Hello,

We mould small plastic parts and gears for other firms' toys. We now want a science kit of our own: a battery crab robot that a child builds, and that turns back at a table's edge instead of falling off. We plan on 100,000 a year.

It should scuttle sideways at 60 to 130 mm/s, with eight legs and two claws moving and a pair of feelers on top. Children must be able to see the gears work. Ideally it turns back at whatever angle it meets an edge. The least we can sell is one that copes within 10 degrees of square, on bare wood or laminate; the leaflet can ask for that aim. Tell us where it fails.

Built up, it must stay within 180 mm along its travel, 120 mm across and 85 mm high, and weigh no more than 110 g ready to run. It runs on a single 1.5 V cell of a size that any shop sells, for at least three hours.

An eight-year-old finishes the kit with one small cross-head screwdriver, without glue or soldering, and no push fit may need more than 30 N. Legs and claws will be knocked. They should give way and go back by hand, not break. It has to pass EN 71-1 and EN 62115.

Parts and factory labour should come to no more than US$4.00, without cell and box. Our toolroom is small, so a mould core that moves sideways has to earn its place. Our benches can press, screw and solder, but nobody there can adjust or time a mechanism.

Please send us a design that we can tool from.

Regards,
Product manager

## Design

**What the edge asks of the robot**

The nose must feel the edge, and the robot must swing round before its weight is past it. At the 110 g limit the weight is 0.11 × 9.81 = 1.08 N. Positions below are x along the travel from the middle, y across (claws negative) and z above the table.

| Choice | Options | Result |
|---|---|---|
| Sensing | Optical sensors, board and second drive; or a wheel that lands when the nose drops | The wheel: at US$4.00 it saves the board and a motor |
| Propulsion | Walking legs; or hidden wheels, with legs that only swing | Wheels: at 5 steps a second, 60 mm/s needs a 12 mm stride and a lift for every leg |
| Reduction of 40 | Four spur pairs of 2.5 (39:1); or a worm and one pair | Worm: 16 × 2.5 = 40, and it turns the drive upright |
| Cell | AAA, AA or C | AA: a C cell, about 65 g, takes 88 g to 130 g; an AAA lasts about two hours |

**Rollers that find the edge, a wheel that turns away**

Two 14 mm drive wheels stand at x = −19.4 and two free rollers at x = 39. Between them a crosswise wheel turns all the time, 0.45 mm clear of the table as the robot stands. When the rollers pass the edge, the nose drops and this wheel lands.

Its place matters. Its tread's middle is at x = 14.5, which leaves 24.5 mm of travel, or 0.22 s at 110 mm/s. At 300 rpm its 17.7 mm tread moves at 278 mm/s, so without slip the nose swings at 278 / 34 = 8.2 rad/s, about 100 degrees in that time. At x = 30 only 0.08 s would remain, enough for about 26 degrees. The motor's well stops it from moving further back.

Motor and cell, 40 g of 88 g, lie within 2 mm of the middle. The weight thus falls between drive axle and turning wheel: the nose drops, but the robot doesn't topple.

The rollers sit at y = 10, on the side that the robot turns to, so they find an edge on that side sooner. They are hard and domed, to skid sideways. Each drive tyre runs on inboard as a cone, from 14 to 7.8 mm across, so that a wheel which dips over the edge can ride on it and climb back.

**One motor for everything**

A 130-frame motor gives 6,000 rpm at 1.5 V. The drive wheels turn at 6,000 / 40 = 150 rpm: π × 14 × 150 / 60 = 110 mm/s without load.

A worm drives two 16-tooth pinions in turn, then a 40-tooth gear on an upright shaft. Under the deck, a 20-tooth crown gear on that shaft drives the axle one to one and the turning shaft at twice the speed. The two shafts cross with 0.3 mm between them, so the axle is kept to 2 mm there.

The hardest moment is a turn, at a friction of 0.8:

- Turning wheel, with 57% of the weight: 0.62 × 0.8 × 8.85 = 4.4 mN m, or 8.8 at the crown.
- Drive wheels: 0.46 × 0.8 × 7 = 2.6 mN m.
- The worm's lead has a slope of 0.10 against a friction of about 0.16. Its efficiency is 0.10 / 0.26 = 0.38, and it can't be driven backwards.
- Motor: 11.4 / (40 × 0.38) = 0.75 mN m, plus the losses in the other gears, against 2 at stall.

The two lower shafts run greased in cradles moulded under the deck, which the lower housing closes. No separate bearings are needed.

**Legs and claws that move, and give way**

A double cam on each end of the turning shaft has two opposed lobes. One swings a plate with four legs, about 3 degrees each way; the other swings a claw arm, about 5 degrees. The cams need no timing: their phase only decides which side moves first. One leg plate serves both ends.

The legs stop 5.5 mm above the table as drawn, about 4 mm once they sag, so on the flat they don't lift a wheel. Each snaps into a C-clip. Only the upper 2.8 mm of the clip's 5.8 mm grips, which keeps the push down, and coned caps lever the leg out under a knock. A claw turns down on its cross pin when hit from above, and unclips when hit from below.

**Materials and processes at 100,000 a year**

| Pieces | Material | Process and what it asks |
|---|---|---|
| Deck, lower housing, battery case, switch cover, legs, plates, arms, claws | ABS, clear for lower housing and battery case | Injection moulded; drafted posts, hooks and lips formed through windows |
| Worm, gears, cams, hubs, rollers | Acetal | Injection moulded; runs on steel and on itself |
| Tyres | TPE | Injection moulded; stretched over a bead |
| Terminal caps | PP | Injection moulded |
| Shell | Clear PET, 0.5 mm thick | Thermoformed and trimmed; walls lean by 4 to 7 degrees |
| Three geared shafts, roller pin | Steel C10C | Cold headed, knurled where hubs press on |
| Antenna | Stainless 304 wire, 0.8 mm | Bent in one run |
| Battery contacts; spring | Steel DC01; spring steel | Stamped; coiled |

On the headed shafts each hub stops on a flange, a cone, the shaft's end or its neighbour, so the bench presses to a stop. The worm alone needs a spacer, to set its depth on the motor's shaft. The worm's bore and the holes for the rollers' pin earn side cores, since both lie across the mould's opening.

**Bought parts and one loop of wire**

Motor, AA cell, slide switch, screws, eyelets and pinion pins are bought. The circuit is a single loop that the switch opens. The 1.2 mm leads are soldered at the factory. The child joins the bare ends in two eyelets, each under a push-in cap.

**Order of assembly and service**

The factory fits eyelets, switch and motor, and puts the upright shaft through the deck. With the deck upside down it presses on the crown, screws on plates and arms, lays both shafts in their open cradles and closes them with the housing.

The child adds pins and pinions, battery case, caps, cell, shell, antenna, legs and claws, with three screws in all. Taking out the antenna's screw frees the shell for a new cell.

**Check against the brief**

The model below still has a 0.5 A switch, which must change before release. Until the new one's pocket is settled, the deck isn't ready to tool.

| Target | Verdict |
|---|---|
| Turns back within 10 degrees of square | To be tested |
| Turns back at any angle | Missed: with the edge on its +y side it may fall beyond about 50 degrees off square, or near a corner. The leaflet must ask for an aim within 10 degrees of square, well away from corners |
| 60 to 130 mm/s | Met on a fresh cell: 110 without load, about 80 at a quarter of stall torque; to be tested as the cell runs down. At that same torque it falls below 60 at about 1.2 V, well before an AA cell is empty, so drag must be cut, to about a tenth of the fresh cell's stall torque for 60 at 1 V; a faster reduction alone would gain little |
| Eight legs and two claws moving, feelers on top | Met: each end swings four legs about 3 degrees and a claw about 5; two wire feelers stand on the shell |
| 180 × 120 × 85 mm | Met: 164 × 101 × 73, with legs turned fully back and claws at full swing |
| 110 g | Met: 88 g, estimated |
| One 1.5 V cell | Met |
| Three hours | To be tested; about four expected at 0.4 A |
| Gears in view | Met: the upper train shows from the side through the clear shell. Black mouldings would cover most of it from above and hide the lower gears, so battery case and lower housing are in clear ABS, which costs more, and the lower gears are white. The pinions thus show from above and the lower gears from below; the cell still hides much of the large gear from above |
| One screwdriver, no glue or solder | Met |
| Push fits under 30 N | To be tested; a leg is estimated at 23 N |
| Knocks | To be tested |
| EN 71-1, EN 62115 | Missed for the switch: it is rated for 0.5 A and sees 1.5 A if the motor stalls. Still to be worked out are a slide switch rated for at least 2 A DC, a third above that estimate, and its pocket: the present one lies 1 mm from the motor's tail and 2 mm from the deck's edge, so a deeper switch needs another place. The rest is to be tested; wire ends are curled into eyes, and the cell is behind a screw |
| Side cores; no adjusting | Met: worm and lower housing have side cores; nothing is adjusted or timed |
| US$4.00 | Not costed; served by one motor, no board, headed shafts and a shared leg plate |

Weak spots that remain:

- It turns one way only, which is why slanted edges beat it.
- The 0.45 mm gap under the turning wheel should work from 0.1 to 0.8 mm, and tolerances may take 0.3 mm either way. That spares 0.05 mm at each end, so both extremes must be tried, and the turning tyre's diameter corrected if one fails.
- The turning pinion's mesh may open by 0.45 mm at the peak of a turn. A third housing screw beside the crown limits this. The teeth engage by only 0.9 mm, so skipping must be tested for; if it occurs, the crown's 0.15 mm of lift has to shrink.
- If a child grips the turning wheel with the motor on, that pinion's teeth come near acetal's limit. This is still open: wider teeth on both pinion and crown, which now meet over only 1 mm, or a hub that slips first, must be designed before release.
- The legs' weight tips each plate about 2 degrees.

design.py (build123d, millimetres) builds the pieces and their assembly, and ends with product, the parts list, where each made piece names the folder of its shop programs. Part 1 of 2:

FILE: design.py
"""Edge-avoiding crab robot. x is the line of travel, the claws point to -y, heights are above the table."""
from math import acos, atan2, cos, degrees, pi, radians, sin, sqrt, tan

from build123d import *


LOW = (Align.CENTER, Align.CENTER, Align.MIN)
HIGH = (Align.CENTER, Align.CENTER, Align.MAX)
SIDES = (1, -1)

# Mouldings and fits
WALL = 1.2
DRAFT = 0.6
LEAD_IN = 0.3
SHAFT_D = 2
RUN_BORE = 2.15  # running fit on a shaft or pin
PIN_BORE = 2.05  # push fit of a standing pin
PRESS_BORE = 1.96  # pressed on a knurl whose crests stand to 2.12; shafts are drawn plain
SEAT_D = 2.4  # a shaft's thicker length, whose hub passes clear over the knurl of the thinner end
SEAT_BORE, SEAT_STEP = PRESS_BORE + SEAT_D - SHAFT_D, (SEAT_D - SHAFT_D) / 2
FLANGE_D, FLANGE_L = 3.4, 1  # headed on a shaft, for a hub to stop on
END_PLAY = 0.25
GEAR_PLAY = 0.5  # along a pin, between deck and battery case
SCREW_D, SCREW_L, SCREW_PITCH = 2.3, 8, 1
SCREW_PILOT, SCREW_CLEAR = 1.8, 2.6
WASHER_SCREW_L, WASHER_D, WASHER_T = 6, 6.4, 0.5

# Deck
DECK_TOP, DECK_T, DECK_EDGE = 21, 1.5, 0.5
DECK_UNDER = DECK_TOP - DECK_T
DECK_L, DECK_W = 84.4, 54
SIDE_BOW, END_BOW, DECK_CORNER = 140, 80, 10
CASE_POST_X, CASE_POST_D, CASE_POST_TOP = 32.7, 4.8, 31
WHEEL_SLOT_X, WHEEL_SLOT_L, WHEEL_SLOT_W = 14.8, 7.2, 20
TERMINALS = [(17.7, 15.4), (-22.2, 15.4)]  # red, black
TERMINAL_D, TERMINAL_TOP = 7, 25
HOOK_ANGLE, HOOK_W, HOOK_REACH, HOOK_GAP = 11.4, 4.8, 2.2, 0.8
TRAY_POSTS = [(6, side * 23.7) for side in SIDES]
TRAY_POST_D, TRAY_POST_END = 5.2, 11
CROWN_POST_AT, CROWN_POST_D = (-12.9, -6.3), 4.6  # its screw holds the lower bearings shut against the thrust of the crown's teeth

# Motor, 130 frame (FA-130: 38 over its shaft)
MOTOR_Z, MOTOR_FRONT = 19.5, -11
MOTOR_D, MOTOR_FLATS, MOTOR_CAN_L, MOTOR_L = 20, 15, 20, 25
MOTOR_NOSE_D, MOTOR_NOSE_L, MOTOR_TAIL_D, MOTOR_TAIL_L = 6, 1.6, 10, 2.3
MOTOR_SHAFT_L, MOTOR_SHAFT_BACK = 9.4, 3.6
MOTOR_TAG_X, MOTOR_TAG_BACK = 5.3, 22
MOTOR_RIBS, MOTOR_GRIP = (-6, 5), 0.04
MOTOR_RPM, MOTOR_RATED, MOTOR_STALL = 6000, 0.0005, 0.002
WELL_FLOOR = MOTOR_Z - MOTOR_FLATS / 2
GEAR_WELL_FLOOR = 15.8
WELL_T = 1  # of the wells' floors

# Gears
MODULE, PRESSURE_ANGLE, BACKLASH = 0.5, 20, 0.08
PINION_TEETH, PINION_L = 16, 6
GEAR_TEETH, GEAR_Z, GEAR_T, GEAR_COLLAR = 40, 24.7, 2.4, 0.6
WORM_PITCH_D, WORM_L, WORM_Y, WORM_TIP = 5, 7, -13.2, 0.22
CROWN_TEETH, AXLE_TEETH, TURN_TEETH = 20, 20, 10
CROWN_RADII, CROWN_TIPS, CROWN_ROOTS = (4.8, 5.8), (0.34, 0.22), (1.05, 1.5)  # inner and outer end of a tooth
CROWN_D, CROWN_ADDENDUM, CROWN_DEDENDUM = 11.9, 0.4, 0.65
CROWN_FLOOR, CROWN_LIFT = 0.9, 0.15  # under the shaft's end; play under the deck's boss
LOW_PINION_FROM, LOW_PINION_W, AXLE_PINION_L = 4.6, 2.2, 3.3
TURN_PINION_W = 1.6  # its teeth end short of the left leg plate's fork
HUB_D, SEAT_HUB_D = 4.2, 4.6
AXLE_X = -19.4
IDLER_ANGLE = -66
IDLER_REACH = MODULE * (GEAR_TEETH + PINION_TEETH) / 2
IDLER_AT = (AXLE_X + IDLER_REACH * cos(radians(IDLER_ANGLE)), IDLER_REACH * sin(radians(IDLER_ANGLE)))
WORM_REACH = (WORM_PITCH_D + MODULE * PINION_TEETH) / 2
PINION_AT = (-WORM_REACH, IDLER_AT[1] - sqrt((MODULE * PINION_TEETH) ** 2 - (WORM_REACH + IDLER_AT[0]) ** 2))
PINION_Z, IDLER_Z = 17.6, 21.3
PIN_L = 12
PIN_SEAT = 3

# Wheels and shafts
WHEEL_D, TYRE_W, TYRE_T, TYRE_STRETCH = 14, 4, 1.5, 0.3
WHEEL_FACE, RIM_BACK, TYRE_EDGE = 21.8, 0.9, 0.5
BEAD_W, BEAD_H = 1.6, 0.5  # round the rim, in a groove of the tyre
SKIRT_L, SKIRT_END_D = 6.2, 7.8  # a drive tyre runs on inboard as a cone, which rides on the table's edge and climbs back
WHEEL_HUB_L = TYRE_W + SKIRT_L + 0.2
AXLE_Z = WHEEL_D / 2
CROWN_Z = AXLE_Z + MODULE * AXLE_TEETH / 2  # pitch plane
TURN_Z = CROWN_Z - MODULE * TURN_TEETH / 2
TURN_GAP = 0.45  # under the turning wheel as the robot stands: the middle of 0.1 to 0.8, over which it turns clear of an edge met square
TURN_SAG = 0.2  # the tyres' stretch and the bearings' play take this off the gap as drawn
TURN_WHEEL_D, TURN_WHEEL_X, TURN_TYRE_W, TURN_HUB_L = 2 * (TURN_Z - TURN_GAP - TURN_SAG), 12.8, 3.4, 7.1
TURN_PINION_X = AXLE_X - LOW_PINION_FROM  # behind the crown: the turn keeps the axle's pinion away from the edge
AXLE_L, TURN_SHAFT_L = 41, 70
UPRIGHT_Z, UPRIGHT_L, UPRIGHT_BOSS = CROWN_Z + CROWN_DEDENDUM + CROWN_FLOOR, 18, (17, 23.2)
GEAR_SEAT = UPRIGHT_BOSS[1] + 0.05 + FLANGE_L  # top of the upright shaft's flange
# The rollers run together, set off to the side that the robot turns to: they find an edge on that side sooner,
# and a small dip of the outer tyre lands the turning wheel again, which swings the robot clear
ROLLER_X, ROLLER_Y, ROLLER_D, ROLLER_W, ROLLER_END_D, ROLLER_PIN_L = 39, 10, 8, 3.2, 4, 10
ROLLER_PLAY, CHEEK_TOP, CHEEK_RIB_TOP, CHEEK_BORE = 0.2, 7.4, 6.2, 1.98
CHEEK_Y = ROLLER_W + 1.5 * ROLLER_PLAY
ROLLER_Z = ROLLER_D / 2

# Cams and the plates that they swing
CAM_X, CAM_D, CAM_THROW, LOBE_W, COLLAR_D, COLLAR_L = 26.8, 5.2, 0.7, 2.6, 3.6, 1
CAM_END = CAM_X + 2 * LOBE_W + COLLAR_L
TURN_PINION_L = TURN_PINION_X + CAM_X  # the left cam stops on it
PIVOT_X, PIVOT_D, PIVOT_END, PIVOT_PLAY = 37.5, 4.6, 12.85, 0.2
PRONG_T, PRONG_INSET, PRONG_W, FORK_GAP = 1.6, 0.85, 5.4, CAM_D + 0.3
FORK_END, FORK_LEAD = 6.7, (1.2, 1.7)  # each prong's lead-in, across and along
LEG_LEVER = PIVOT_X - CAM_X - PRONG_INSET
CLAW_LEVER = PIVOT_X - CAM_X - 2 * LOBE_W + PRONG_INSET
TAIL_W = FORK_GAP + 2 * PRONG_W + 0.4
PLATE_T = 1.5
LEG_PLATE_Z, CLAW_ARM_Z, CLAW_ARM_UNDER = 16.8, 14, 12.9
BAR_BACK, BAR_L, BAR_FRONT = -2.5, 40.4, (6.6, 8)  # its outer edge at the ends and in the middle
SPINE_FRONT, SPINE_TOP, WEB_W = (3, 4.8), DECK_UNDER - 0.1, 4.6
CLIPS = [(44.9, -15.4, -21), (45.8, -5.1, -6), (45.8, 5.1, 6), (44.9, 15.4, 21)]  # x, y, heading of the mouth
LEG_SET = (-12, -6, -5, -3, 0, 0, 1, 8)  # how far each leg is turned in its clip: right from the front, then left from the rear
CLIP_D, CLIP_BORE, CLIP_MOUTH, CLIP_H = 6, 3.5, 3.1, 5.8
CLIP_RELIEF_H = 3  # a clip's lips begin above the web that ties it to the spine

# Leg
LEG_PIN_D, LEG_CAP_D, LEG_CAP_T = 3.7, 4.7, 1
DIMPLE_R, DIMPLE_DEPTH = 1, 0.2
LEG_W, LEG_T = 8.2, 2
LEG_PLAY = 22  # degrees each way in the clip; over the last four the neck springs its lip
LEG_ROOM = {1: 33, 2: 24}  # these two meet their neighbours sooner
THIGH_L, THIGH_ANGLE, THIGH_DROP = 24.6, 22, 0.8
SHIN_L, SHIN_ANGLE = 20.6, -64
LEG_RIVETS, LEG_RIVET_ROW, LEG_RIVET_D = (5.4, 8.2, 11), 3.1, 1

# Claw and its socket
SOCKET_X, SOCKET_W, SOCKET_FRONT, SOCKET_BACK = 33.8, 14.4, -29, -18.2
NOTCH_W, NOTCH_Y, TONGUE_W = 7, -25.4, 5.4
TONGUE_T, TONGUE_GRIP = 0.9, 0.15
HEEL_FLAT, TAB_EDGE = 0.8, 0.4
SOCKET_CHEEK_L, SOCKET_CHEEK_H, ARM_DEEP_END = 1.8, 2.2, -22.4
CAP_RECESS_AT, CAP_RECESS_D, CAP_RECESS_DEPTH = (4.5, -16.5), 5.5, 0.6  # from the arm's pivot
CLAW_PIN_Y, CLAW_PIN_D = -27.6, 2.8
CLAW_PIN_Z = CLAW_ARM_Z - CLAW_PIN_D / 2
CLAW_TOP, CLAW_T = CLAW_ARM_Z + PLATE_T, 2.5
CLAW_BEND_Y, CLAW_ANGLE, CLAW_L, CLAW_W = -34.8, 35, 28.6, 14.6
JAW_W, JAW_DEPTH = 4.8, 7.6
CLAW_RIVETS, CLAW_RIVET_ROW, CLAW_RIVET_D = (7.6, 11.5, 15.4), 5.5, 1.5
SOCKET_RIVETS = [(side * 5.2, y) for side in SIDES for y in (-22.4, -26.4)]

# Lower housing
TRAY_UNDER, TRAY_TOP = 4, 8.05
TRAY_ENDS, TRAY_W = (-34.5, 34.5), 33.2
BELLY_ENDS, BELLY_W = (-11, 26), 37
ARCH_BACK, WAIST_W = AXLE_X - WHEEL_D / 2 - 0.9, 2 * (WHEEL_FACE - WHEEL_HUB_L - END_PLAY)  # between the drive wheels
SLEEVE_D, SLEEVE_TOP, SLEEVE_WEB, NECK_W, NECK_BLEND = 8, 13.5, 1.5, 5.2, 1
COUNTERBORE_D, CROWN_BOSS_D, CROWN_BOSS_TIE = 5.4, 7.4, (-1.5, 3)

# Bearings: the shafts lie in cradles under the deck, which the lower housing closes
SLOT_PLAY, SLOT_FLOOR, SLOT_LEAD = RUN_BORE - SHAFT_D, 0.05, 0.5
AXLE_CRADLE_L, AXLE_CRADLE_T, AXLE_CRADLE_END = 9.2, 1.5, AXLE_Z - SHAFT_D / 2 - SLOT_FLOOR
TURN_CRADLES, TURN_CRADLE_W, TURN_CRADLE_END = (-10.6, 21), 6.4, TURN_Z - SEAT_D / 2 - SLOT_FLOOR
END_BEARING_X, END_BEARING_TOP, BEARING_W = CAM_END + END_PLAY + WALL / 2, 11.2, 11

# Slide switch, SS-12D07 type, lying on its side: body 8.6 x 4.4 x 4.7, pins at 2, knob 2 x 2 x 5
SWITCH_X, SWITCH_TRAVEL = -5.5, 2
SWITCH_L, SWITCH_T, SWITCH_H, SWITCH_BACK = 8.6, 4.4, 4.7, 25
SWITCH_PIN_PITCH, SWITCH_PIN_L, LEVER_W, LEVER_L = 2, 2.3, 2, 5
COVER_Z, COVER_T, COVER_L, COVER_EAR_W = 19.6, 1, 15.2, 4
COVER_STEM, COVER_TONGUE, COVER_FRONT, COVER_NOTCH = 5.6, 2.6, 17.7, 1.5
SWITCH_FRONT, SWITCH_Z = SWITCH_BACK - SWITCH_H, COVER_Z - SWITCH_T / 2
SWITCH_MID = SWITCH_BACK - SWITCH_H / 2
STUDS = [(SWITCH_X + side * 5.8, SWITCH_MID) for side in SIDES]
STUD_D, STUD_HEAD_D = 1.8, 3
TAG_HOLE, TAG_T = 0.8, 0.3

# Battery case, for one AA cell (IEC R6: 14.5 x 50.5 at most)
CELL_D, CELL_L = 14.3, 50.3
CASE_L, CASE_W, CASE_WALL, CASE_TOP = 58, 17.6, 1.2, 46.3
CASE_UNDER, CASE_FLOOR = 30.6, 32
CASE_STEP_X, CASE_STEP = 26.5, 1.4
CASE_PLATE_L, CASE_PLATE_W, SHELF_ENDS, SHELF_W = 61.6, 21.2, (-17, 12.2), 37.2
EAR_D, EAR_UNDER, EAR_TOP = 7, 29.4, 33.2
CASE_SLOT_X, CASE_SLOT_W, CASE_SLOT_END, LIP_L = 7.4, 2.8, 37.4, 10
CELL_Z = CASE_FLOOR + CELL_D / 2
PLATE_X = 26.9  # face of a battery contact
BATTERY_PLATE_W, BATTERY_PLATE_H, BATTERY_PLATE_T, TAG_W, TAG_L, BATTERY_TAG_HOLE = 14.6, 11.5, 0.3, 2.4, 4, 1.2
BARB_H, BARB_ENDS = 0.45, (1.5, 3.6)
SPRING_D, SPRING_WIRE = 5, 0.4
SPRING_FREE = 7.2
SPRING_L = 2 * PLATE_X - CELL_L

# Terminals
EYELET_D, EYELET_BORE, EYELET_L, EYELET_RIM = 4.6, 4, 3, 0.6
EYELET_BARB = 0.12
CAP_D, CAP_H, CAP_FLUTES, CAP_Z, CAP_STEM_L = 7.8, 2.4, 8, 26.9, 4.8
CAP_STEM_D, CAP_STEM_BORE = 3.7, 2.1
CAP_RIBS, CAP_RIB_R, CAP_GRIP = 3, 0.4, 0.02
LEAD_D = 1.2

# Shell and antenna
SHELL_T, SHELL_TOP, SHELL_DRAFT = 0.5, 48.6, 7
SHELL_RIM, SHELL_FOOT, SHELL_CORNER = 1.2, 3.9, 8  # rim and wall stand this far inside the deck's edge
STEP_Y, STEP_Z = -11.6, CASE_FLOOR + SHELL_T
SHELL_BOLTS = [(side * 27.5, y) for side in SIDES for y in (10, -4)]
ANTENNA_Y, WIRE_D = -15.7, 0.8
LOOP_R, LOOP_LEG, KNEE_R, EYE_R = 1.7, 2.3, 1.3, 2.1
FEELER_L, FEELER_BEND, FEELER_LEAN = 42, 80, 34


def polar(length, angle):
    return Vector(length * cos(radians(angle)), length * sin(radians(angle)))


def level(z):
    return Plane.XY.offset(z)


def patch(x0, x1, y0, y1, z, radius=0.0):
    """A level rectangle between these limits."""
    with BuildSketch(level(z)) as outline:
        with Locations(((x0 + x1) / 2, (y0 + y1) / 2)):
            Rectangle(abs(x1 - x0), abs(y1 - y0))
        if radius:
            fillet(outline.vertices(), radius)
    return outline.sketch


def discs(spots, d, z):
    with BuildSketch(level(z)) as outline:
        with Locations(*spots):
            Circle(d / 2)
    return outline.sketch


def bowed(inset, corner, z):
    """The deck's plan, drawn in by inset: bowed sides and ends, round corners."""
    with BuildSketch(level(z)) as outline:
        Rectangle(2 * DECK_L, 2 * DECK_W)
        for side in SIDES:
            with Locations((0, side * (DECK_W / 2 - SIDE_BOW))):
                Circle(SIDE_BOW - inset, mode=Mode.INTERSECT)
            with Locations(Location((side * (DECK_L / 2 - END_BOW), 0), (0, 0, 90))):
                Circle(END_BOW - inset, mode=Mode.INTERSECT)
        fillet(outline.vertices(), corner)
    return outline.sketch


def bore(d, z_mouth, z_end, at=(0, 0), lead=LEAD_IN, draft=0.0):
    """The room of an upright hole, with a lead-in at its mouth."""
    way, depth = 1 if z_end > z_mouth else -1, abs(z_end - z_mouth)
    with BuildPart() as room:
        with BuildSketch(Plane.XZ):
            Polygon((0, z_mouth), (d / 2 + lead, z_mouth), (d / 2, z_mouth + way * lead), (d / 2 - depth * tan(radians(draft)), z_end), (0, z_end), align=None)
        revolve(axis=Axis.Z)
    return Pos(*at) * room.part


def open_slot(plane, d, mouth):
    """A bearing slot for a shaft at the plane's origin. It opens along the plane's y, and flares where its walls end, at mouth."""
    half = (d + SLOT_PLAY) / 2
    side = [(half, 0), (half, mouth - SLOT_LEAD), (half + 2 * SLOT_LEAD, mouth + SLOT_LEAD)]
    with BuildSketch(plane) as outline:
        Circle(half)
        Polygon(*side, *((-x, y) for x, y in reversed(side)), align=None)
    return outline.sketch


def spur(teeth):
    """An involute gear's outline, with a tooth on +x."""
    pitch = MODULE * teeth / 2
    base, root, tip = pitch * cos(radians(PRESSURE_ANGLE)), pitch - 1.25 * MODULE, pitch + MODULE
    roll = lambda r: tan(acos(base / r)) - acos(base / r)
    half = lambda r: degrees((pi * MODULE / 2 - BACKLASH) / (2 * pitch) + roll(pitch) - roll(max(r, base)))
    radii = (max(base, root), (max(base, root) + tip) / 2, tip)
    with BuildSketch() as tooth:
        with BuildLine():
            for side in SIDES:
                ThreePointArc(*(polar(r, side * half(r)) for r in radii))
            Line(polar(tip, -half(tip)), polar(tip, half(tip)))
            Polyline(*(polar(r, side * half(radii[0])) for r, side in ((radii[0], 1), (root - 0.2, 1), (root - 0.2, -1), (radii[0], -1))))
        make_face()
    with BuildSketch() as outline:
        Circle(root)
        with PolarLocations(0, teeth):
            add(tooth.sketch)
    return outline.sketch


def mock_bolt(across, height, dome_d, dome_h, cross_w, cross_depth=0.9):
    """A hexagon with a cross-slotted dome on it, standing on z = 0."""
    with BuildPart() as bolt:
        with BuildSketch(Plane.XZ):
            with BuildLine():
                Polyline((dome_d / 2, height), (0, height), (0, height + dome_h))
                TangentArc((0, height + dome_h), (dome_d / 2, height), tangent=(1, 0))
            make_face()
        revolve(axis=Axis.Z)
        with Locations(Location((0, 0, height + dome_h - cross_depth), (0, 0, 45))):
            Box(0.75 * dome_d, cross_w, dome_h, align=LOW, mode=Mode.SUBTRACT)
            Box(cross_w, 0.75 * dome_d, dome_h, align=LOW, mode=Mode.SUBTRACT)
        with BuildSketch():
            RegularPolygon(across / 2, 6, rotation=90)
        extrude(amount=height, taper=10)
    return bolt.part


def rivet(d):
    """A mock rivet head, standing on z = 0."""
    with BuildPart() as head:
        Sphere(d / 2, arc_size1=0, align=LOW)
    return head.part


def hook_plane(side):
    """At the deck's rear edge: x along the edge, y outward."""
    return Plane(origin=Vector(0, DECK_W / 2 - SIDE_BOW, DECK_TOP) + polar(SIDE_BOW, 90 - side * HOOK_ANGLE), x_dir=polar(1, -side * HOOK_ANGLE), z_dir=(0, 0, 1))


def motor_well(grow, z):
    """The plans of the motor's well, its tail's niche, the notch for its shaft's end and the worm's pit."""
    half, back = MOTOR_D / 2 + 0.2 + grow, MOTOR_FRONT + MOTOR_L + 0.2 + grow
    tail, shaft = MOTOR_TAIL_D / 2 + 0.3 + grow, SHAFT_D / 2 + 0.5 + grow
    return (patch(-half, half, MOTOR_FRONT - 0.2 - grow, back, z, 0.5 + grow),
            patch(-tail, tail, 0, back + MOTOR_TAIL_L + 0.1, z, 0.5 + grow),
            patch(-shaft, shaft, 0, back + MOTOR_SHAFT_BACK + 0.5, z, 0.5 + grow),
            patch(-11.5 - grow, 4.2 + grow, -21.5 - grow, MOTOR_FRONT + 2 + grow, z, 1.8 + grow))


def switch_patch(width, front, back, z, radius=0.0):
    return patch(SWITCH_X - width / 2, SWITCH_X + width / 2, front, back, z, radius)


def make_deck(staked=True):
    floors = (WELL_FLOOR, MOTOR_Z - MOTOR_TAIL_D / 2 - 0.3, MOTOR_Z - SHAFT_D / 2 - 0.5, GEAR_WELL_FLOOR)
    switch_floor = COVER_Z - SWITCH_T
    posts = [(side * CASE_POST_X, 0) for side in SIDES]
    pivots = [(side * PIVOT_X, 0) for side in SIDES]
    with BuildPart() as deck:
        extrude(bowed(0, DECK_CORNER, DECK_UNDER), DECK_T)
        fillet(deck.edges().group_by(Axis.Z)[-1], DECK_EDGE)
        # Under the deck: motor well, switch box, posts and bosses
        for plan, floor in zip(motor_well(WALL, DECK_UNDER), floors):
            extrude(plan, floor - WELL_T - DECK_UNDER, taper=DRAFT)
        extrude(switch_patch(SWITCH_L + 0.1 + 2 * WALL, COVER_FRONT - WALL, SWITCH_BACK + WALL, DECK_UNDER, 0.6), switch_floor - WALL - DECK_UNDER, taper=DRAFT)
        extrude(switch_patch(COVER_L + 2, SWITCH_FRONT - 1, SWITCH_BACK + 1, DECK_UNDER, 0.6), -1)
        extrude(discs(TRAY_POSTS, TRAY_POST_D, DECK_UNDER), TRAY_POST_END - DECK_UNDER, taper=DRAFT)
        extrude(discs([CROWN_POST_AT], CROWN_POST_D, DECK_UNDER), TURN_CRADLE_END - DECK_UNDER, taper=DRAFT)
        extrude(discs(pivots, PIVOT_D, DECK_UNDER), PIVOT_END - DECK_UNDER, taper=DRAFT)
        extrude(discs([(AXLE_X, 0)], HUB_D + 0.4, DECK_UNDER), UPRIGHT_BOSS[0] - DECK_UNDER)
        extrude(discs([PINION_AT], HUB_D, GEAR_WELL_FLOOR - WELL_T), PINION_Z - PIN_SEAT - GEAR_WELL_FLOOR)
        extrude(discs([IDLER_AT], HUB_D + 0.4, DECK_UNDER), IDLER_Z - PIN_SEAT - WALL - DECK_UNDER)
        # Cradles for the drive axle and the turning shaft, which are laid in with the deck upside down
        for side in SIDES:
            extrude(patch(AXLE_X - AXLE_CRADLE_L / 2, AXLE_X + AXLE_CRADLE_L / 2, side * WAIST_W / 2, side * (WAIST_W / 2 - AXLE_CRADLE_T), DECK_UNDER), AXLE_CRADLE_END - DECK_UNDER, taper=DRAFT)
        for x, thick, z in zip(TURN_CRADLES, (WALL, AXLE_CRADLE_T), (WELL_FLOOR - WELL_T, DECK_UNDER)):
            extrude(patch(x - thick / 2, x + thick / 2, -TURN_CRADLE_W / 2, TURN_CRADLE_W / 2, z), TURN_CRADLE_END - z, taper=DRAFT)
        extrude(open_slot(Plane((AXLE_X, 0, AXLE_Z), (1, 0, 0), (0, 1, 0)), SHAFT_D, AXLE_Z - AXLE_CRADLE_END), WAIST_W, both=True, mode=Mode.SUBTRACT)
        extrude(open_slot(Plane((0, 0, TURN_Z), (0, -1, 0), (1, 0, 0)), SEAT_D, TURN_Z - TURN_CRADLE_END), CAM_X, both=True, mode=Mode.SUBTRACT)
        # On the deck: case posts, terminal bosses, gear bosses
        extrude(discs(posts, CASE_POST_D, DECK_TOP), CASE_POST_TOP - DECK_TOP, taper=DRAFT)
        extrude(discs(TERMINALS, TERMINAL_D, DECK_TOP), TERMINAL_TOP - DECK_TOP, taper=DRAFT)
        extrude(discs([(AXLE_X, 0)], HUB_D + 0.4, DECK_TOP), UPRIGHT_BOSS[1] - DECK_TOP, taper=DRAFT)
        extrude(discs([IDLER_AT], HUB_D - 0.4, DECK_TOP), IDLER_Z - DECK_TOP)
        # Hooks for the shell's rim, each over a window
        for side in SIDES:
            with Locations(hook_plane(side)):
                with Locations((0, -0.6, -DECK_EDGE)):
                    Box(HOOK_W, 1, HOOK_GAP + DECK_EDGE, align=LOW)
                with Locations((0, -(HOOK_REACH + 0.1) / 2, HOOK_GAP)):
                    Box(HOOK_W, HOOK_REACH - 0.1, 1.1, align=LOW)
                with Locations((0, -2.1)):
                    Box(HOOK_W + 1.2, 2, DECK_T, align=HIGH, mode=Mode.SUBTRACT)
        # Wells, and the slot over the turning wheel
        for plan, floor in zip(motor_well(0, DECK_TOP), floors):
            extrude(plan, floor - DECK_TOP, taper=DRAFT, mode=Mode.SUBTRACT)
        extrude(discs([PINION_AT], HUB_D, GEAR_WELL_FLOOR), PINION_Z - GEAR_WELL_FLOOR)
        # Crush ribs centre the motor, and so keep the worm in mesh
        with BuildSketch(level(WELL_FLOOR)):
            with Locations(*((side * (MOTOR_D / 2 - MOTOR_GRIP + 0.4), y) for side in SIDES for y in MOTOR_RIBS)):
                Circle(0.4)
        extrude(amount=MOTOR_Z + 0.5 - WELL_FLOOR)
        extrude(patch(WHEEL_SLOT_X - WHEEL_SLOT_L / 2 + 0.3, WHEEL_SLOT_X + WHEEL_SLOT_L / 2, -WHEEL_SLOT_W / 2, WHEEL_SLOT_W / 2, DECK_TOP, 1.5), -DECK_T, mode=Mode.SUBTRACT)
        # Switch pocket: the cover's seat, room for the switch and its pins, and the lever's notch
        extrude(switch_patch(COVER_L + 0.2, SWITCH_MID - COVER_EAR_W / 2 - 0.1, SWITCH_MID + COVER_EAR_W / 2 + 0.1, DECK_TOP), COVER_Z - DECK_TOP, mode=Mode.SUBTRACT)
        for width, front, back, floor in ((SWITCH_L + 0.1, SWITCH_FRONT - 0.05, SWITCH_BACK + 0.05, switch_floor), (COVER_STEM + 0.1, COVER_FRONT - 0.05, SWITCH_MID, switch_floor),
                                          (SWITCH_TRAVEL + LEVER_W + 0.6, SWITCH_MID, SWITCH_BACK + LEVER_L, SWITCH_Z - LEVER_W / 2 - 0.3)):
            extrude(switch_patch(width, front, back, floor), DECK_TOP - floor, taper=-DRAFT, mode=Mode.SUBTRACT)
        # Studs, heat-staked over the switch cover
        head = DECK_TOP - COVER_Z - COVER_T
        extrude(discs(STUDS, STUD_D, COVER_Z), COVER_T + (0 if staked else head * (STUD_HEAD_D / STUD_D) ** 2))
        if staked:
            extrude(discs(STUDS, STUD_HEAD_D, COVER_Z + COVER_T), head)
        # Holes
        holes = [bore(SCREW_PILOT, CASE_POST_TOP, DECK_TOP + 0.5, at, draft=DRAFT) for at in posts]
        holes += [bore(SCREW_PILOT, TRAY_POST_END, DECK_UNDER, at, draft=DRAFT) for at in TRAY_POSTS]
        holes += [bore(SCREW_PILOT, TURN_CRADLE_END, DECK_UNDER, CROWN_POST_AT, draft=DRAFT)]
        holes += [bore(SCREW_PILOT, PIVOT_END, DECK_TOP - 0.6, at, draft=DRAFT) for at in pivots]
        holes += [bore(EYELET_D, TERMINAL_TOP, TERMINAL_TOP - EYELET_L - END_PLAY, at) for at in TERMINALS]
        holes += [bore(PIN_BORE, z, z - PIN_SEAT, at) for z, at in ((PINION_Z, PINION_AT), (IDLER_Z, IDLER_AT))]
        add([*holes, bore(RUN_BORE, *UPRIGHT_BOSS, (AXLE_X, 0))], mode=Mode.SUBTRACT)
    return deck.part


def tray_plan(inset, z):
    """Waist, tail, fore part and belly; the drive wheels stand in the arches between tail and belly."""
    with BuildSketch(level(z)) as outline:
        for (x0, x1), width in ((TRAY_ENDS, WAIST_W), ((TRAY_ENDS[0], ARCH_BACK), TRAY_W), ((BELLY_ENDS[0], TRAY_ENDS[1]), TRAY_W), (BELLY_ENDS, BELLY_W)):
            with Locations(((x0 + x1) / 2, 0)):
                RectangleRounded(x1 - x0 - 2 * inset, width - 2 * inset, 1.6 - inset)
    return outline.sketch


def make_lower_housing():
    floor = TRAY_UNDER + WALL
    with BuildPart() as tray:
        extrude(tray_plan(0, TRAY_UNDER), TRAY_TOP - TRAY_UNDER, taper=DRAFT)
        # Sleeves for the deck's posts, each tied to the tray by a blended neck
        extrude(discs(TRAY_POSTS, SLEEVE_D, TRAY_UNDER), SLEEVE_TOP - TRAY_UNDER, taper=DRAFT)
        for (x, y), side in zip(TRAY_POSTS, SIDES):
            with BuildSketch(level(TRAY_UNDER)):
                with Locations((x, side * (BELLY_W - WALL) / 2)):
                    Rectangle(NECK_W + 4 * NECK_BLEND, WALL)
                with Locations((x, (y + side * BELLY_W / 2) / 2)):
                    Rectangle(NECK_W, abs(y) - BELLY_W / 2)
                fillet([v for v in vertices() if abs(v.X - x) < NECK_W / 2 + 0.01 and abs(v.Y) < abs(y) - 1], NECK_BLEND)
            extrude(amount=TRAY_TOP - TRAY_UNDER, taper=DRAFT)
            add(bore(TRAY_POST_D, SLEEVE_TOP, TRAY_POST_END, (x, y)), mode=Mode.SUBTRACT)
        extrude(tray_plan(WALL, floor), TRAY_TOP, taper=-DRAFT, mode=Mode.SUBTRACT)
        extrude(discs(TRAY_POSTS, COUNTERBORE_D, TRAY_UNDER), TRAY_POST_END - SLEEVE_WEB - TRAY_UNDER, taper=DRAFT, mode=Mode.SUBTRACT)
        extrude(discs(TRAY_POSTS, SCREW_CLEAR, TRAY_POST_END), -SLEEVE_WEB, mode=Mode.SUBTRACT)
        # Ribs and notches that close the deck's cradles, and a bearing outside each cam
        for x, top in (*((x, TURN_CRADLE_END) for x in TURN_CRADLES), *((side * END_BEARING_X, END_BEARING_TOP) for side in SIDES)):
            extrude(patch(x - WALL / 2 - 0.05, x + WALL / 2 + 0.05, -BEARING_W / 2, BEARING_W / 2, floor), top - floor, taper=DRAFT)
        for side in SIDES:
            extrude(open_slot(Plane.YZ.offset(side * END_BEARING_X).shift_origin((side * END_BEARING_X, 0, TURN_Z)), SHAFT_D, END_BEARING_TOP - TURN_Z), WALL, both=True, mode=Mode.SUBTRACT)
        extrude(patch(AXLE_X - AXLE_CRADLE_L / 2 - 0.2, AXLE_X + AXLE_CRADLE_L / 2 + 0.2, -WAIST_W, WAIST_W, AXLE_CRADLE_END), TRAY_TOP, taper=-5, mode=Mode.SUBTRACT)
        # A boss for the screw beside the crown, level with the rib and tied to the wall
        with BuildSketch(level(floor)):
            with Locations(CROWN_POST_AT):
                Circle(CROWN_BOSS_D / 2)
                with Locations((sum(CROWN_BOSS_TIE) / 2, 0)):
                    Rectangle(CROWN_BOSS_TIE[1] - CROWN_BOSS_TIE[0], (WAIST_W - WALL) / 2 + CROWN_POST_AT[1], align=(Align.CENTER, Align.MAX))
        extrude(amount=TURN_CRADLE_END - floor, taper=DRAFT)
        extrude(discs([CROWN_POST_AT], COUNTERBORE_D, TRAY_UNDER), TURN_CRADLE_END - SLEEVE_WEB - TRAY_UNDER, taper=DRAFT, mode=Mode.SUBTRACT)
        extrude(discs([CROWN_POST_AT], SCREW_CLEAR, TURN_CRADLE_END), -SLEEVE_WEB, mode=Mode.SUBTRACT)
        # Two ribs run out into the cheeks that carry the rollers' pin
        eye, wall = ROLLER_END_D / 2, TRAY_ENDS[1] - WALL
        with BuildSketch(Plane.XZ) as cheek:
            Polygon((TURN_CRADLES[1], TRAY_UNDER), (wall, TRAY_UNDER), (ROLLER_X - 0.6, ROLLER_Z - eye + 0.2), (ROLLER_X + 0.6, ROLLER_Z + eye - 0.2),
                    (TRAY_ENDS[1] - 0.2, CHEEK_TOP), (wall + 0.2, CHEEK_TOP), (wall + 0.2, CHEEK_RIB_TOP), (TURN_CRADLES[1], CHEEK_RIB_TOP), align=None)
            with Locations((ROLLER_X, ROLLER_Z)):
                Circle(eye)
                Circle(CHEEK_BORE / 2, mode=Mode.SUBTRACT)
        for side in SIDES:
            extrude(Pos(0, ROLLER_Y + side * CHEEK_Y) * cheek.sketch, ROLLER_PIN_L / 2 - CHEEK_Y, dir=(0, side, 0))
        # Windows for the turning wheel and the axle's pinion
        windows = [(TURN_WHEEL_X - 0.8, TURN_WHEEL_X + TURN_TYRE_W + RIM_BACK + 0.8, -8.6, 8.6),
                   (AXLE_X - 5.9, AXLE_X + 5.9, LOW_PINION_FROM - FLANGE_L - 0.6, LOW_PINION_FROM + AXLE_PINION_L + 0.7)]
        for window in windows:
            extrude(patch(*window, TRAY_UNDER), TRAY_TOP - TRAY_UNDER, taper=-DRAFT, mode=Mode.SUBTRACT)
    return tray.part


def lip_window(side):
    return patch(-LIP_L / 2 - 0.4, LIP_L / 2 + 0.4, side * 5.4, side * (CASE_W / 2 - CASE_WALL + 0.2), CASE_UNDER)


def make_battery_case():
    inner_x, inner_y = CASE_L / 2 - CASE_WALL, CASE_W / 2 - CASE_WALL
    ears = [(side * CASE_POST_X, 0) for side in SIDES]
    with BuildPart() as case:
        # Floor plate with its shelves, and the box
        with BuildSketch(level(CASE_UNDER)) as plate:
            Rectangle(CASE_PLATE_L, CASE_PLATE_W)
            with Locations((sum(SHELF_ENDS) / 2, 0)):
                Rectangle(SHELF_ENDS[1] - SHELF_ENDS[0], SHELF_W)
            fillet(plate.vertices(), 2)
        extrude(amount=CASE_FLOOR - CASE_UNDER)
        with BuildSketch(level(EAR_UNDER)):
            SlotCenterToCenter(2 * CASE_POST_X, EAR_D)
            Rectangle(CASE_L - 0.8, CASE_W, mode=Mode.SUBTRACT)
        extrude(amount=CASE_UNDER - EAR_UNDER)
        with BuildSketch(level(CASE_UNDER)):
            SlotCenterToCenter(2 * CASE_POST_X, EAR_D)
        extrude(amount=EAR_TOP - CASE_UNDER, taper=1)
        extrude(patch(-CASE_L / 2 - 0.1, CASE_L / 2 + 0.1, -CASE_W / 2 - 0.1, CASE_W / 2 + 0.1, CASE_FLOOR, 2.2), CASE_TOP - CASE_FLOOR, taper=DRAFT)
        extrude(patch(-inner_x, inner_x, -inner_y + 0.1, inner_y - 0.1, CASE_FLOOR, 0.8), CASE_TOP, taper=-DRAFT, mode=Mode.SUBTRACT)
        # The ends stand lower than the sides
        for end in SIDES:
            extrude(patch(end * CASE_STEP_X, end * CASE_L, -CASE_W, CASE_W, CASE_TOP), -CASE_STEP, taper=10, mode=Mode.SUBTRACT)
        # Slots leave a sprung tongue in each side; the lip that holds the cell down stands over a window
        with BuildSketch(Plane.XZ):
            with Locations(*((side * CASE_SLOT_X, CASE_SLOT_END + CASE_SLOT_W / 2) for side in SIDES)):
                Circle(CASE_SLOT_W / 2)
                Trapezoid(CASE_SLOT_W + 0.4, 10, 88.85, rotation=180, align=(Align.CENTER, Align.MAX))
        extrude(amount=CASE_W, both=True, mode=Mode.SUBTRACT)
        for side in SIDES:
            extrude(lip_window(side), CELL_Z + 2.4 - CASE_UNDER, taper=DRAFT, mode=Mode.SUBTRACT)
            with BuildSketch(Plane.YZ):
                Polygon(*((side * y, CELL_Z + z) for y, z in ((inner_y + 0.3, 1.9), (6.6, 3.5), (6.6, 4.1), (inner_y + 0.3, 6.6))), align=None)
            extrude(amount=LIP_L / 2, both=True)
        # Each contact plate stands between two pads and two ribs, which clear the cell's shoulder; its tag passes through the floor
        for end in SIDES:
            for side in SIDES:
                extrude(patch(end * (PLATE_X + BATTERY_PLATE_T), end * (inner_x + 0.5), side * 1.9, side * 3.6, CASE_FLOOR), BATTERY_PLATE_H, taper=DRAFT)
                extrude(patch(end * (PLATE_X - 0.9), end * (PLATE_X - 0.1), side * 5.6, side * (inner_y + 0.4), CASE_FLOOR), BATTERY_PLATE_H / 2, taper=DRAFT)
            extrude(patch(end * (PLATE_X - 0.5), end * (PLATE_X + 0.7), -TAG_W / 2 - 0.2, TAG_W / 2 + 0.2, CASE_UNDER), CASE_FLOOR - CASE_UNDER, mode=Mode.SUBTRACT)
        # Underneath: ribs that hold the motor down, bosses for the pins, the upright shaft and the washer screw
        for y in (-3.5, 3.5):
            extrude(patch(-5, 5, y - 0.55, y + 0.55, CASE_UNDER), MOTOR_Z + MOTOR_FLATS / 2 - CASE_UNDER, taper=DRAFT)
        pins = [(at, z + PINION_L + GEAR_PLAY, HUB_D, PIN_BORE, z - PIN_SEAT + PIN_L + GEAR_PLAY) for at, z in ((PINION_AT, PINION_Z), (IDLER_AT, IDLER_Z))]
        for at, z, outer, d, top in (*pins, ((AXLE_X, 0), GEAR_Z + GEAR_T + GEAR_COLLAR + GEAR_PLAY, HUB_D, RUN_BORE, CASE_FLOOR), ((0, ANTENNA_Y), 26.2, CASE_POST_D, SCREW_PILOT, CASE_FLOOR)):
            extrude(discs([at], outer, CASE_UNDER), z - CASE_UNDER, taper=DRAFT)
            add(bore(d, z, top, at), mode=Mode.SUBTRACT)
        extrude(discs([PINION_AT], PIN_BORE, CASE_FLOOR), -3.8, taper=DRAFT, mode=Mode.SUBTRACT)
        # The ears sit over the deck's posts
        add([bore(CASE_POST_D, EAR_UNDER, CASE_POST_TOP, at) for at in ears], mode=Mode.SUBTRACT)
        extrude(discs(ears, SCREW_CLEAR, CASE_POST_TOP), EAR_TOP, mode=Mode.SUBTRACT)
    return case.part


def shell_form(inset):
    """The solid dome of the shell, inset from its outside."""
    lean = tan(radians(SHELL_DRAFT))
    step, wall = STEP_Z - inset, STEP_Y + inset
    with BuildPart() as dome:
        foot = DECK_TOP - 1
        extrude(bowed(SHELL_FOOT + inset - lean, SHELL_CORNER - inset, foot), SHELL_TOP - inset - foot, taper=SHELL_DRAFT)
        with BuildSketch(Plane.YZ) as cut:
            Polygon((-DECK_W, step), (wall, step), (wall + 20 * tan(radians(4)), step + 20), (-DECK_W, step + 20), align=None)
            fillet(cut.vertices().group_by(Axis.Y)[0].sort_by(Axis.X)[-1], 1.8 + inset)
        extrude(amount=DECK_L, both=True, mode=Mode.SUBTRACT)
        at_step = [e for e in dome.edges() if min(v.Z for v in e.vertices()) > step - 0.01 and e.center().Z < SHELL_TOP - inset - 1 and e.center().Y < wall + 1.2]
        fillet([e for e in at_step if e.geom_type != GeomType.LINE or e.length < DECK_L / 2], 2.6 - inset)
        fillet(dome.edges().group_by(Axis.Z)[-1], 2 - inset)
        for x, y in SHELL_BOLTS:
            with Locations((x, y, SHELL_TOP - inset)):
                add(mock_bolt(7.2 - 2 * inset, 0.8, 4.4 - 1.6 * inset, 1, 0.7 + inset, 0.35))
    return dome.part


def make_shell():
    with BuildPart() as shell:
        add(shell_form(0))
        split(bisect_by=level(DECK_TOP))
        extrude(bowed(SHELL_RIM, DECK_CORNER - SHELL_RIM, DECK_TOP), SHELL_T)
        add(shell_form(SHELL_T), mode=Mode.SUBTRACT)
        extrude(discs([(0, ANTENNA_Y)], SCREW_CLEAR, STEP_Z + 1), -2, mode=Mode.SUBTRACT)
    return shell.part


def feeler_moves(side):
    """One half of the antenna from the middle of its loop: (turn about the wire, bend, radius, straight after it)."""
    return [(0, 90, LOOP_R, LOOP_LEG), (-side * (90 + FEELER_LEAN), FEELER_BEND, KNEE_R, FEELER_L), (side * 90, 55, KNEE_R, 0), (180, 150, EYE_R, 0), (0, 175, EYE_R, 0)]


def feeler_path(side):
    """The wire's centre line for one half, and the point, heading and bending side at its end."""
    at, heading, toward, edges = Vector(0, LOOP_R, 0), Vector(side, 0, 0), Vector(0, -1, 0), []
    for turn, angle, radius, straight in feeler_moves(side):
        toward = toward.rotate(Axis((0, 0, 0), heading), turn)
        swing, centre = Axis((0, 0, 0), heading.cross(toward)), at + toward * radius
        points = [centre - toward.rotate(swing, a) * radius for a in (0, angle / 2, angle)]
        edges.append(Edge.make_three_point_arc(*points))
        at, heading, toward = points[-1], heading.rotate(swing, angle), toward.rotate(swing, angle)
        if straight:
            edges.append(Edge.make_line(at, at + heading * straight))
            at += heading * straight
    return edges, at, heading, toward


def make_antenna():
    right, tip, heading, _ = feeler_path(1)
    with BuildPart() as antenna:
        with BuildSketch(Plane(tip, z_dir=heading)):
            Circle(WIRE_D / 2)
        sweep(path=Wire([*right, *feeler_path(-1)[0]]))
    return antenna.part


def make_leg():
    hip = Vector(0, -THIGH_DROP)
    knee = hip + polar(THIGH_L, THIGH_ANGLE)
    grip = CLIP_H + END_PLAY
    with BuildPart() as leg:
        # Blade
        with BuildSketch(Plane.XZ) as blade:
            for length, angle in ((THIGH_L, THIGH_ANGLE + 180), (SHIN_L, SHIN_ANGLE)):
                with Locations(knee + polar(length / 2, angle)):
                    SlotCenterToCenter(length, LEG_W, rotation=angle)
            split(bisect_by=Plane.YZ.offset(LEG_CAP_D / 2 + 0.1))
            fillet(blade.vertices().sort_by_distance(knee + polar(LEG_W, 250))[0], 1.5)
        extrude(amount=LEG_T / 2, both=True)
        fillet([e for face in leg.faces().filter_by(Plane.XZ) for e in face.edges() if e.center().X > LEG_CAP_D], 0.45)
        # Pin between two caps, on a neck that passes through the clip's mouth; the caps are coned inside, so that a knock levers the leg out of its clip
        with BuildSketch(Plane.XZ):
            half = [(LEG_PIN_D / 2, grip / 2), (LEG_CAP_D / 2, (grip + LEG_CAP_D - LEG_PIN_D) / 2), (LEG_CAP_D / 2, grip / 2 + LEG_CAP_T), (0, grip / 2 + LEG_CAP_T)]
            Polygon(*half, *((r, -z) for r, z in reversed(half)), align=None)
        revolve(axis=Axis.Z)
        Box(LEG_CAP_D / 2 + 0.5, LEG_T - 0.2, grip + 2 * LEG_CAP_T, align=(Align.MIN, Align.CENTER, Align.CENTER))
        with Locations((0, 0, grip / 2 + LEG_CAP_T + DIMPLE_R - DIMPLE_DEPTH)):
            Sphere(DIMPLE_R, mode=Mode.SUBTRACT)
        # Mock bolt and rivets on both faces
        spots = [knee + polar(along, angle) + polar(side * LEG_RIVET_ROW, angle + 90) for angle in (THIGH_ANGLE + 180, SHIN_ANGLE) for along in LEG_RIVETS for side in SIDES]
        trim = [Pos(knee) * mock_bolt(7.2, 0.7, 4.2, 1.2, 0.8), *(Pos(spot) * rivet(LEG_RIVET_D) for spot in spots)]
        front = [Plane.XZ.offset(LEG_T / 2) * item for item in trim]
        add([*front, *(item.mirror(Plane.XZ) for item in front)])
    return leg.part


def claw_plan(inset, z):
    """The right claw, about the middle of its socket, without its tab."""
    bend, heading = Vector(0, CLAW_BEND_Y - CLAW_PIN_Y), 180 + CLAW_ANGLE
    along, across = polar(1, heading), polar(1, heading + 90)
    half, wide, jaw, root = SOCKET_W / 2 - inset, CLAW_W / 2 - inset, JAW_W / 2 + inset, SOCKET_FRONT - CLAW_PIN_Y - 0.1 - inset
    tip, throat = bend + along * (CLAW_L - inset), bend + along * (CLAW_L - JAW_DEPTH - inset)
    elbows = [bend + across * s * wide + along * ((s * half - across.X * s * wide) / along.X) for s in SIDES]
    ends = [tip + across * wide, tip + across * jaw, tip - across * jaw, tip - across * wide]
    with BuildSketch(level(z)) as outline:
        Polygon((half, root), elbows[0], ends[0], ends[1], throat + across * jaw, throat - across * jaw, ends[2], ends[3], elbows[1], (-half, root), align=None)
        for corners, radius in ((ends, 2.3 - inset), (elbows[:1], 2.5 - inset), ([throat + across * s * jaw for s in SIDES], 1 + inset)):
            fillet([outline.vertices().sort_by_distance(corner)[0] for corner in corners], radius)
    return outline.sketch


def make_claw_right():
    bend, heading = Vector(0, CLAW_BEND_Y - CLAW_PIN_Y), 180 + CLAW_ANGLE
    under, root, r = CLAW_TOP - CLAW_T, SOCKET_FRONT - CLAW_PIN_Y - 0.1, CLAW_PIN_D / 2
    with BuildPart() as claw:
        extrude(claw_plan(0, CLAW_TOP), under - CLAW_TOP, dir=(0, 0, 1))
        fillet([e for e in claw.edges().group_by(Axis.Z)[-1] if e.center().Y < root - 0.01], 0.4)
        extrude(claw_plan(1, under), CLAW_T - 1.3, dir=(0, 0, 1), mode=Mode.SUBTRACT)
        # Cross pin on a web, and the tab that lies in the socket's notch
        with Locations((0, 0, CLAW_PIN_Z)):
            Cylinder(r, SOCKET_W, rotation=(0, 90, 0))
        extrude(patch(-SOCKET_W / 2, SOCKET_W / 2, root - 0.4, 0, CLAW_PIN_Z), r - 0.2)
        half = NOTCH_W / 2 - 0.15
        extrude(patch(-half, half, root, r, CLAW_PIN_Z), CLAW_ARM_Z - CLAW_PIN_Z)
        # The tab is bevelled underneath, so that it clears the tongue when a knock lifts the claw out
        back = NOTCH_Y - CLAW_PIN_Y - 0.15
        with BuildSketch(Plane.YZ):
            Polygon((root, CLAW_ARM_Z), (r, CLAW_ARM_Z), (back, CLAW_TOP - TAB_EDGE), (back, CLAW_TOP), (root, CLAW_TOP), align=None)
        extrude(amount=half, both=True)
        # Two short heels on the pin keep the claw level, and turn past the socket when it is pushed down
        for side in SIDES:
            with BuildSketch(Plane.YZ.offset(side * (half - 0.3))):
                Polygon((0, CLAW_PIN_Z), (r, CLAW_PIN_Z), (r, CLAW_PIN_Z + HEEL_FLAT), (HEEL_FLAT, CLAW_ARM_Z), (0, CLAW_ARM_Z), align=None)
            extrude(amount=side * (SOCKET_W / 2 - WALL - 0.15 - half + 0.3))
        # Mock bolt, cored from below, and rivets
        bolt = (bend.X - 0.3, bend.Y - 0.3)
        with Locations(Location((*bolt, CLAW_TOP), (0, 0, 30))):
            add(mock_bolt(8.2, 0.7, 4.6, 1.2, 0.8))
        extrude(discs([bolt], 4.2, under), CLAW_T - 0.4, taper=5, mode=Mode.SUBTRACT)
        with Locations(*(bend + polar(along, heading) + polar(side * CLAW_RIVET_ROW, heading + 90) + Vector(0, 0, CLAW_TOP) for along in CLAW_RIVETS for side in SIDES)):
            add(rivet(CLAW_RIVET_D))
    return claw.part

def fork(lever, z):
    """Two prongs that hang from this height and straddle a cam lobe, each with a lead-in."""
    across, along = FORK_LEAD
    with BuildPart() as prongs:
        with BuildSketch(level(z)):
            with Locations(*((-lever, side * (FORK_GAP + PRONG_W) / 2) for side in SIDES)):
                SlotOverall(PRONG_W, PRONG_T, rotation=90)
        extrude(amount=FORK_END - z, taper=DRAFT)
        with BuildSketch(Plane.YZ.offset(-lever)):
            Polygon((-FORK_GAP / 2 - across, FORK_END), (FORK_GAP / 2 + across, FORK_END), (FORK_GAP / 2, FORK_END + along), (-FORK_GAP / 2, FORK_END + along), align=None)
        extrude(amount=PRONG_T, both=True, mode=Mode.SUBTRACT)
    return prongs.part


def pivot_bore(top, bottom):
    """Follows the draft of the deck's post."""
    return bore(PIVOT_D + PIVOT_PLAY - 2 * (DECK_UNDER - top) * tan(radians(DRAFT)), top, bottom, draft=DRAFT)


def clip_places():
    return [Location((x - PIVOT_X, y), (0, 0, angle)) for x, y, angle in CLIPS]


def clip_reliefs():
    """Where bar and web hold a clip stiff, the pin passes free: only the arms above them snap."""
    with BuildSketch(level(LEG_PLATE_Z)) as reliefs:
        with Locations(*clip_places()):
            Circle(LEG_PIN_D / 2 + 0.07)
            Rectangle(CLIP_D, LEG_PIN_D + 0.14, align=(Align.MIN, Align.CENTER))
    return reliefs.sketch


def make_leg_plate():
    """The same at both ends of the robot."""
    clips, (end, middle) = clip_places(), BAR_FRONT
    with BuildPart() as plate:
        # Bar, and the tail to the fork
        with BuildSketch(level(LEG_PLATE_Z)) as bar:
            Polygon((BAR_BACK, -BAR_L / 2), (end, -BAR_L / 2), (middle, -5), (middle, 5), (end, BAR_L / 2), (BAR_BACK, BAR_L / 2), align=None)
            fillet([v for v in bar.vertices() if abs(v.Y) > 10], 3.6)
            with Locations((-LEG_LEVER - PRONG_T / 2 - 0.1, 0)):
                RectangleRounded(LEG_LEVER + 3, TAIL_W, 0.5, align=(Align.MIN, Align.CENTER))
        extrude(amount=PLATE_T)
        # Under the deck the bar is deeper, and a web ties each clip to this spine
        with BuildSketch(level(LEG_PLATE_Z + PLATE_T)) as spine:
            half = [(BAR_BACK + 0.1, CLIPS[-1][1] + WEB_W / 4), (SPINE_FRONT[0], CLIPS[-1][1] + WEB_W / 4), (SPINE_FRONT[1], CLIPS[-2][1])]
            Polygon(*((x, -y) for x, y in half), *reversed(half), align=None)
            fillet(spine.vertices().group_by(Axis.X)[0], 1)
            Circle(PIVOT_D / 2 + PIVOT_PLAY + WALL)
            for clip in clips:
                with Locations(clip):
                    Rectangle(clip.position.X - 1, WEB_W, align=(Align.MAX, Align.CENTER))
        extrude(amount=SPINE_TOP - LEG_PLATE_Z - PLATE_T)
        add(fork(LEG_LEVER, LEG_PLATE_Z))
        # C-clips, with a flared mouth
        with BuildSketch(level(LEG_PLATE_Z)):
            with Locations(*clips):
                Circle(CLIP_D / 2)
        extrude(amount=CLIP_H, taper=DRAFT)
        fillet(plate.edges().group_by(Axis.Z)[-1], 0.4)
        with BuildSketch() as gap:
            Circle(CLIP_BORE / 2)
            mouth = [(0, CLIP_MOUTH / 2), (1.9, CLIP_MOUTH / 2), (2.35, LEG_PIN_D / 2 + 0.07), (4, LEG_PIN_D / 2 + 0.07)]
            Polygon(*((x, -y) for x, y in mouth), *reversed(mouth), align=None)
        for clip in clips:
            extrude(Pos(0, 0, LEG_PLATE_Z) * clip * gap.sketch, CLIP_H, taper=-DRAFT, mode=Mode.SUBTRACT)
        extrude(clip_reliefs(), CLIP_RELIEF_H, mode=Mode.SUBTRACT)
        add(pivot_bore(SPINE_TOP, LEG_PLATE_Z), mode=Mode.SUBTRACT)
    return plate.part


def make_claw_arm_right():
    mid, half, r = SOCKET_X - PIVOT_X, SOCKET_W / 2, CLAW_PIN_D / 2
    tail, end, top = TAIL_W / 2, -CLAW_LEVER - PRONG_T / 2 - 0.05, LEG_PLATE_Z - 0.1
    with BuildPart() as arm:
        with BuildSketch(level(CLAW_ARM_Z)) as plan:
            Polygon((end, tail), (end, -tail), (-4, -tail), (-4, SOCKET_BACK), (mid - half, SOCKET_BACK), (mid - half, SOCKET_FRONT), (mid + half, SOCKET_FRONT), (mid + half, tail), align=None)
            with Locations((mid, NOTCH_Y)):
                Rectangle(NOTCH_W, 2 * CLAW_PIN_D, align=(Align.CENTER, Align.MAX), mode=Mode.SUBTRACT)
            fillet(plan.vertices().group_by(Axis.Y)[0], 0.8)
            fillet([plan.vertices().sort_by_distance((-4, y, CLAW_ARM_Z))[0] for y in (-tail, SOCKET_BACK)], 1)
        extrude(amount=PLATE_T)
        # The arm is deeper up to the socket, whose inner half stays thin and so swings clear over the drive tyre
        with BuildSketch(level(CLAW_ARM_Z)):
            Polygon((end, tail), (end, -tail), (-4, -tail), (-4, ARM_DEEP_END), (mid + half, ARM_DEEP_END), (mid + half, tail), align=None)
        extrude(amount=CLAW_ARM_UNDER - CLAW_ARM_Z)
        # A recess where the front leg's lower cap swings over the arm
        extrude(discs([CAP_RECESS_AT], CAP_RECESS_D, CLAW_TOP), -CAP_RECESS_DEPTH, taper=DRAFT, mode=Mode.SUBTRACT)
        # Boss, and a rib that bears up against the leg plate, so that the claw's weight can't tip the arm
        extrude(discs([(0, 0)], PIVOT_D + PIVOT_PLAY + 2, CLAW_TOP), top - CLAW_TOP)
        extrude(patch(-WALL / 2, WALL / 2, 0, tail, CLAW_TOP), top - CLAW_TOP)
        add(fork(CLAW_LEVER, CLAW_ARM_UNDER))
        extrude(patch(end, CAM_END - PIVOT_X, -FORK_GAP / 2 + 0.1, FORK_GAP / 2 - 0.1, CLAW_ARM_UNDER), CLAW_ARM_Z - CLAW_ARM_UNDER, mode=Mode.SUBTRACT)  # clears the cam
        # Cheeks behind the claw's pin, and the tongue whose lip presses it up against them
        for side in SIDES:
            extrude(patch(mid + side * half, mid + side * (half - WALL), CLAW_PIN_Y + r, CLAW_PIN_Y + r + SOCKET_CHEEK_L, CLAW_ARM_Z), -SOCKET_CHEEK_H)
        pin = Vector(CLAW_PIN_Y, CLAW_PIN_Z)
        with BuildSketch(Plane.YZ.offset(mid)):
            with BuildLine():
                inner, outer = r + 0.1, r + 0.1 + TONGUE_T
                lip, heel = pin + polar(r - TONGUE_GRIP, -135), pin + polar(outer - 0.1, -125)
                Polyline(pin + Vector(inner, 0), (CLAW_PIN_Y + inner, CLAW_ARM_Z - 0.1), (NOTCH_Y, CLAW_ARM_Z - 0.1), (NOTCH_Y, CLAW_ARM_Z), (NOTCH_Y + 1, CLAW_ARM_Z), pin + Vector(outer, 0))
                ThreePointArc(pin + Vector(outer, 0), pin + polar(outer, -60), heel)
                Polyline(heel, lip + Vector(-1.1, -0.7), lip)
                ThreePointArc(lip, pin + polar(inner, -70), pin + Vector(inner, 0))
            make_face()
        extrude(amount=TONGUE_W / 2, both=True)
        with Locations(*((mid + x, y, CLAW_TOP) for x, y in SOCKET_RIVETS)):
            add(rivet(CLAW_RIVET_D))
        add(pivot_bore(top, CLAW_ARM_UNDER), mode=Mode.SUBTRACT)
    return arm.part


def other_hand(right):
    with BuildPart() as left:
        add(right)
        mirror(about=Plane.YZ, mode=Mode.REPLACE)
    return left.part


def make_claw_left():
    return other_hand(make_claw_right())


def make_claw_arm_left():
    return other_hand(make_claw_arm_right())


def make_worm():
    lead, tip = pi * MODULE, WORM_PITCH_D / 2 + MODULE
    root = tip - 2.25 * MODULE
    flank = tan(radians(PRESSURE_ANGLE))
    mouth, foot = (lead - WORM_TIP) / 2, (lead - WORM_TIP) / 2 - (tip - root) * flank
    with BuildPart() as groove:
        with BuildLine():
            turn = Helix(lead, lead, WORM_PITCH_D / 2)
        with BuildSketch(Plane.XZ):
            Polygon((root, -foot), (tip + 0.1, -mouth - 0.1 * flank), (tip + 0.1, mouth + 0.1 * flank), (root, foot), align=None)
        sweep(path=turn, is_frenet=True)
    start = (WORM_Y - PINION_AT[1]) % lead - 2 * lead  # a groove faces the pinion's tooth
    with BuildPart() as worm:
        Cylinder(tip, WORM_L, align=LOW, rotation=(0, 0, 50))
        chamfer(worm.edges().filter_by(GeomType.CIRCLE), 0.5)
        for k in range(7):
            add(Pos(0, 0, start + k * lead) * groove.part, mode=Mode.SUBTRACT)
        add(bore(PRESS_BORE, 0, WORM_L), mode=Mode.SUBTRACT)
    return worm.part


def make_pinion():
    with BuildPart() as pinion:
        extrude(spur(PINION_TEETH), PINION_L)
        add(bore(RUN_BORE, 0, PINION_L), mode=Mode.SUBTRACT)
    return pinion.part


def make_large_gear():
    with BuildPart() as gear:
        extrude(spur(GEAR_TEETH), GEAR_T)
        extrude(discs([(0, 0)], MODULE * GEAR_TEETH - 4, 0), GEAR_T - WALL, mode=Mode.SUBTRACT)
        extrude(discs([(0, 0)], HUB_D, GEAR_T - WALL), GEAR_SEAT - GEAR_Z - GEAR_T + WALL)
        extrude(discs([(0, 0)], HUB_D - 0.6, GEAR_T), GEAR_COLLAR)
        add(bore(PRESS_BORE, GEAR_SEAT - GEAR_Z, GEAR_T + GEAR_COLLAR), mode=Mode.SUBTRACT)
    return gear.part


def make_crown_gear():
    """Teeth down, with the pitch plane at z = 0; its blind bore stops on the shaft's end."""
    top = UPRIGHT_BOSS[0] - CROWN_LIFT - CROWN_Z
    with BuildPart() as tooth:
        for radius, tip, root in zip(CROWN_RADII, CROWN_TIPS, CROWN_ROOTS):
            with BuildSketch(Plane.YZ.offset(radius)):
                Polygon((-tip / 2, -CROWN_ADDENDUM), (tip / 2, -CROWN_ADDENDUM), (root / 2, CROWN_DEDENDUM), (-root / 2, CROWN_DEDENDUM), align=None)
        loft(ruled=True)
    with BuildPart() as crown:
        extrude(discs([(0, 0)], CROWN_D, CROWN_DEDENDUM), WALL)
        extrude(discs([(0, 0)], HUB_D, CROWN_DEDENDUM + WALL), top - CROWN_DEDENDUM - WALL, taper=DRAFT)
        with PolarLocations(0, CROWN_TEETH):
            add(tooth.part)
        add(bore(PRESS_BORE, top, UPRIGHT_Z - CROWN_Z), mode=Mode.SUBTRACT)
    return crown.part


def low_pinion(teeth, width, length, hub_d, bore_d, lead):
    """Its toothed face goes on first, and stops on the shaft's shoulder."""
    with BuildPart() as pinion:
        extrude(spur(teeth), width)
        extrude(discs([(0, 0)], hub_d, width), length - width)
        add(bore(bore_d, 0, length, lead=lead), mode=Mode.SUBTRACT)
    return pinion.part


def make_axle_pinion():
    return low_pinion(AXLE_TEETH, LOW_PINION_W, AXLE_PINION_L, SEAT_HUB_D, SEAT_BORE, LEAD_IN)


def make_turning_pinion():
    return low_pinion(TURN_TEETH, TURN_PINION_W, TURN_PINION_L, COLLAR_D, PRESS_BORE, SEAT_STEP)
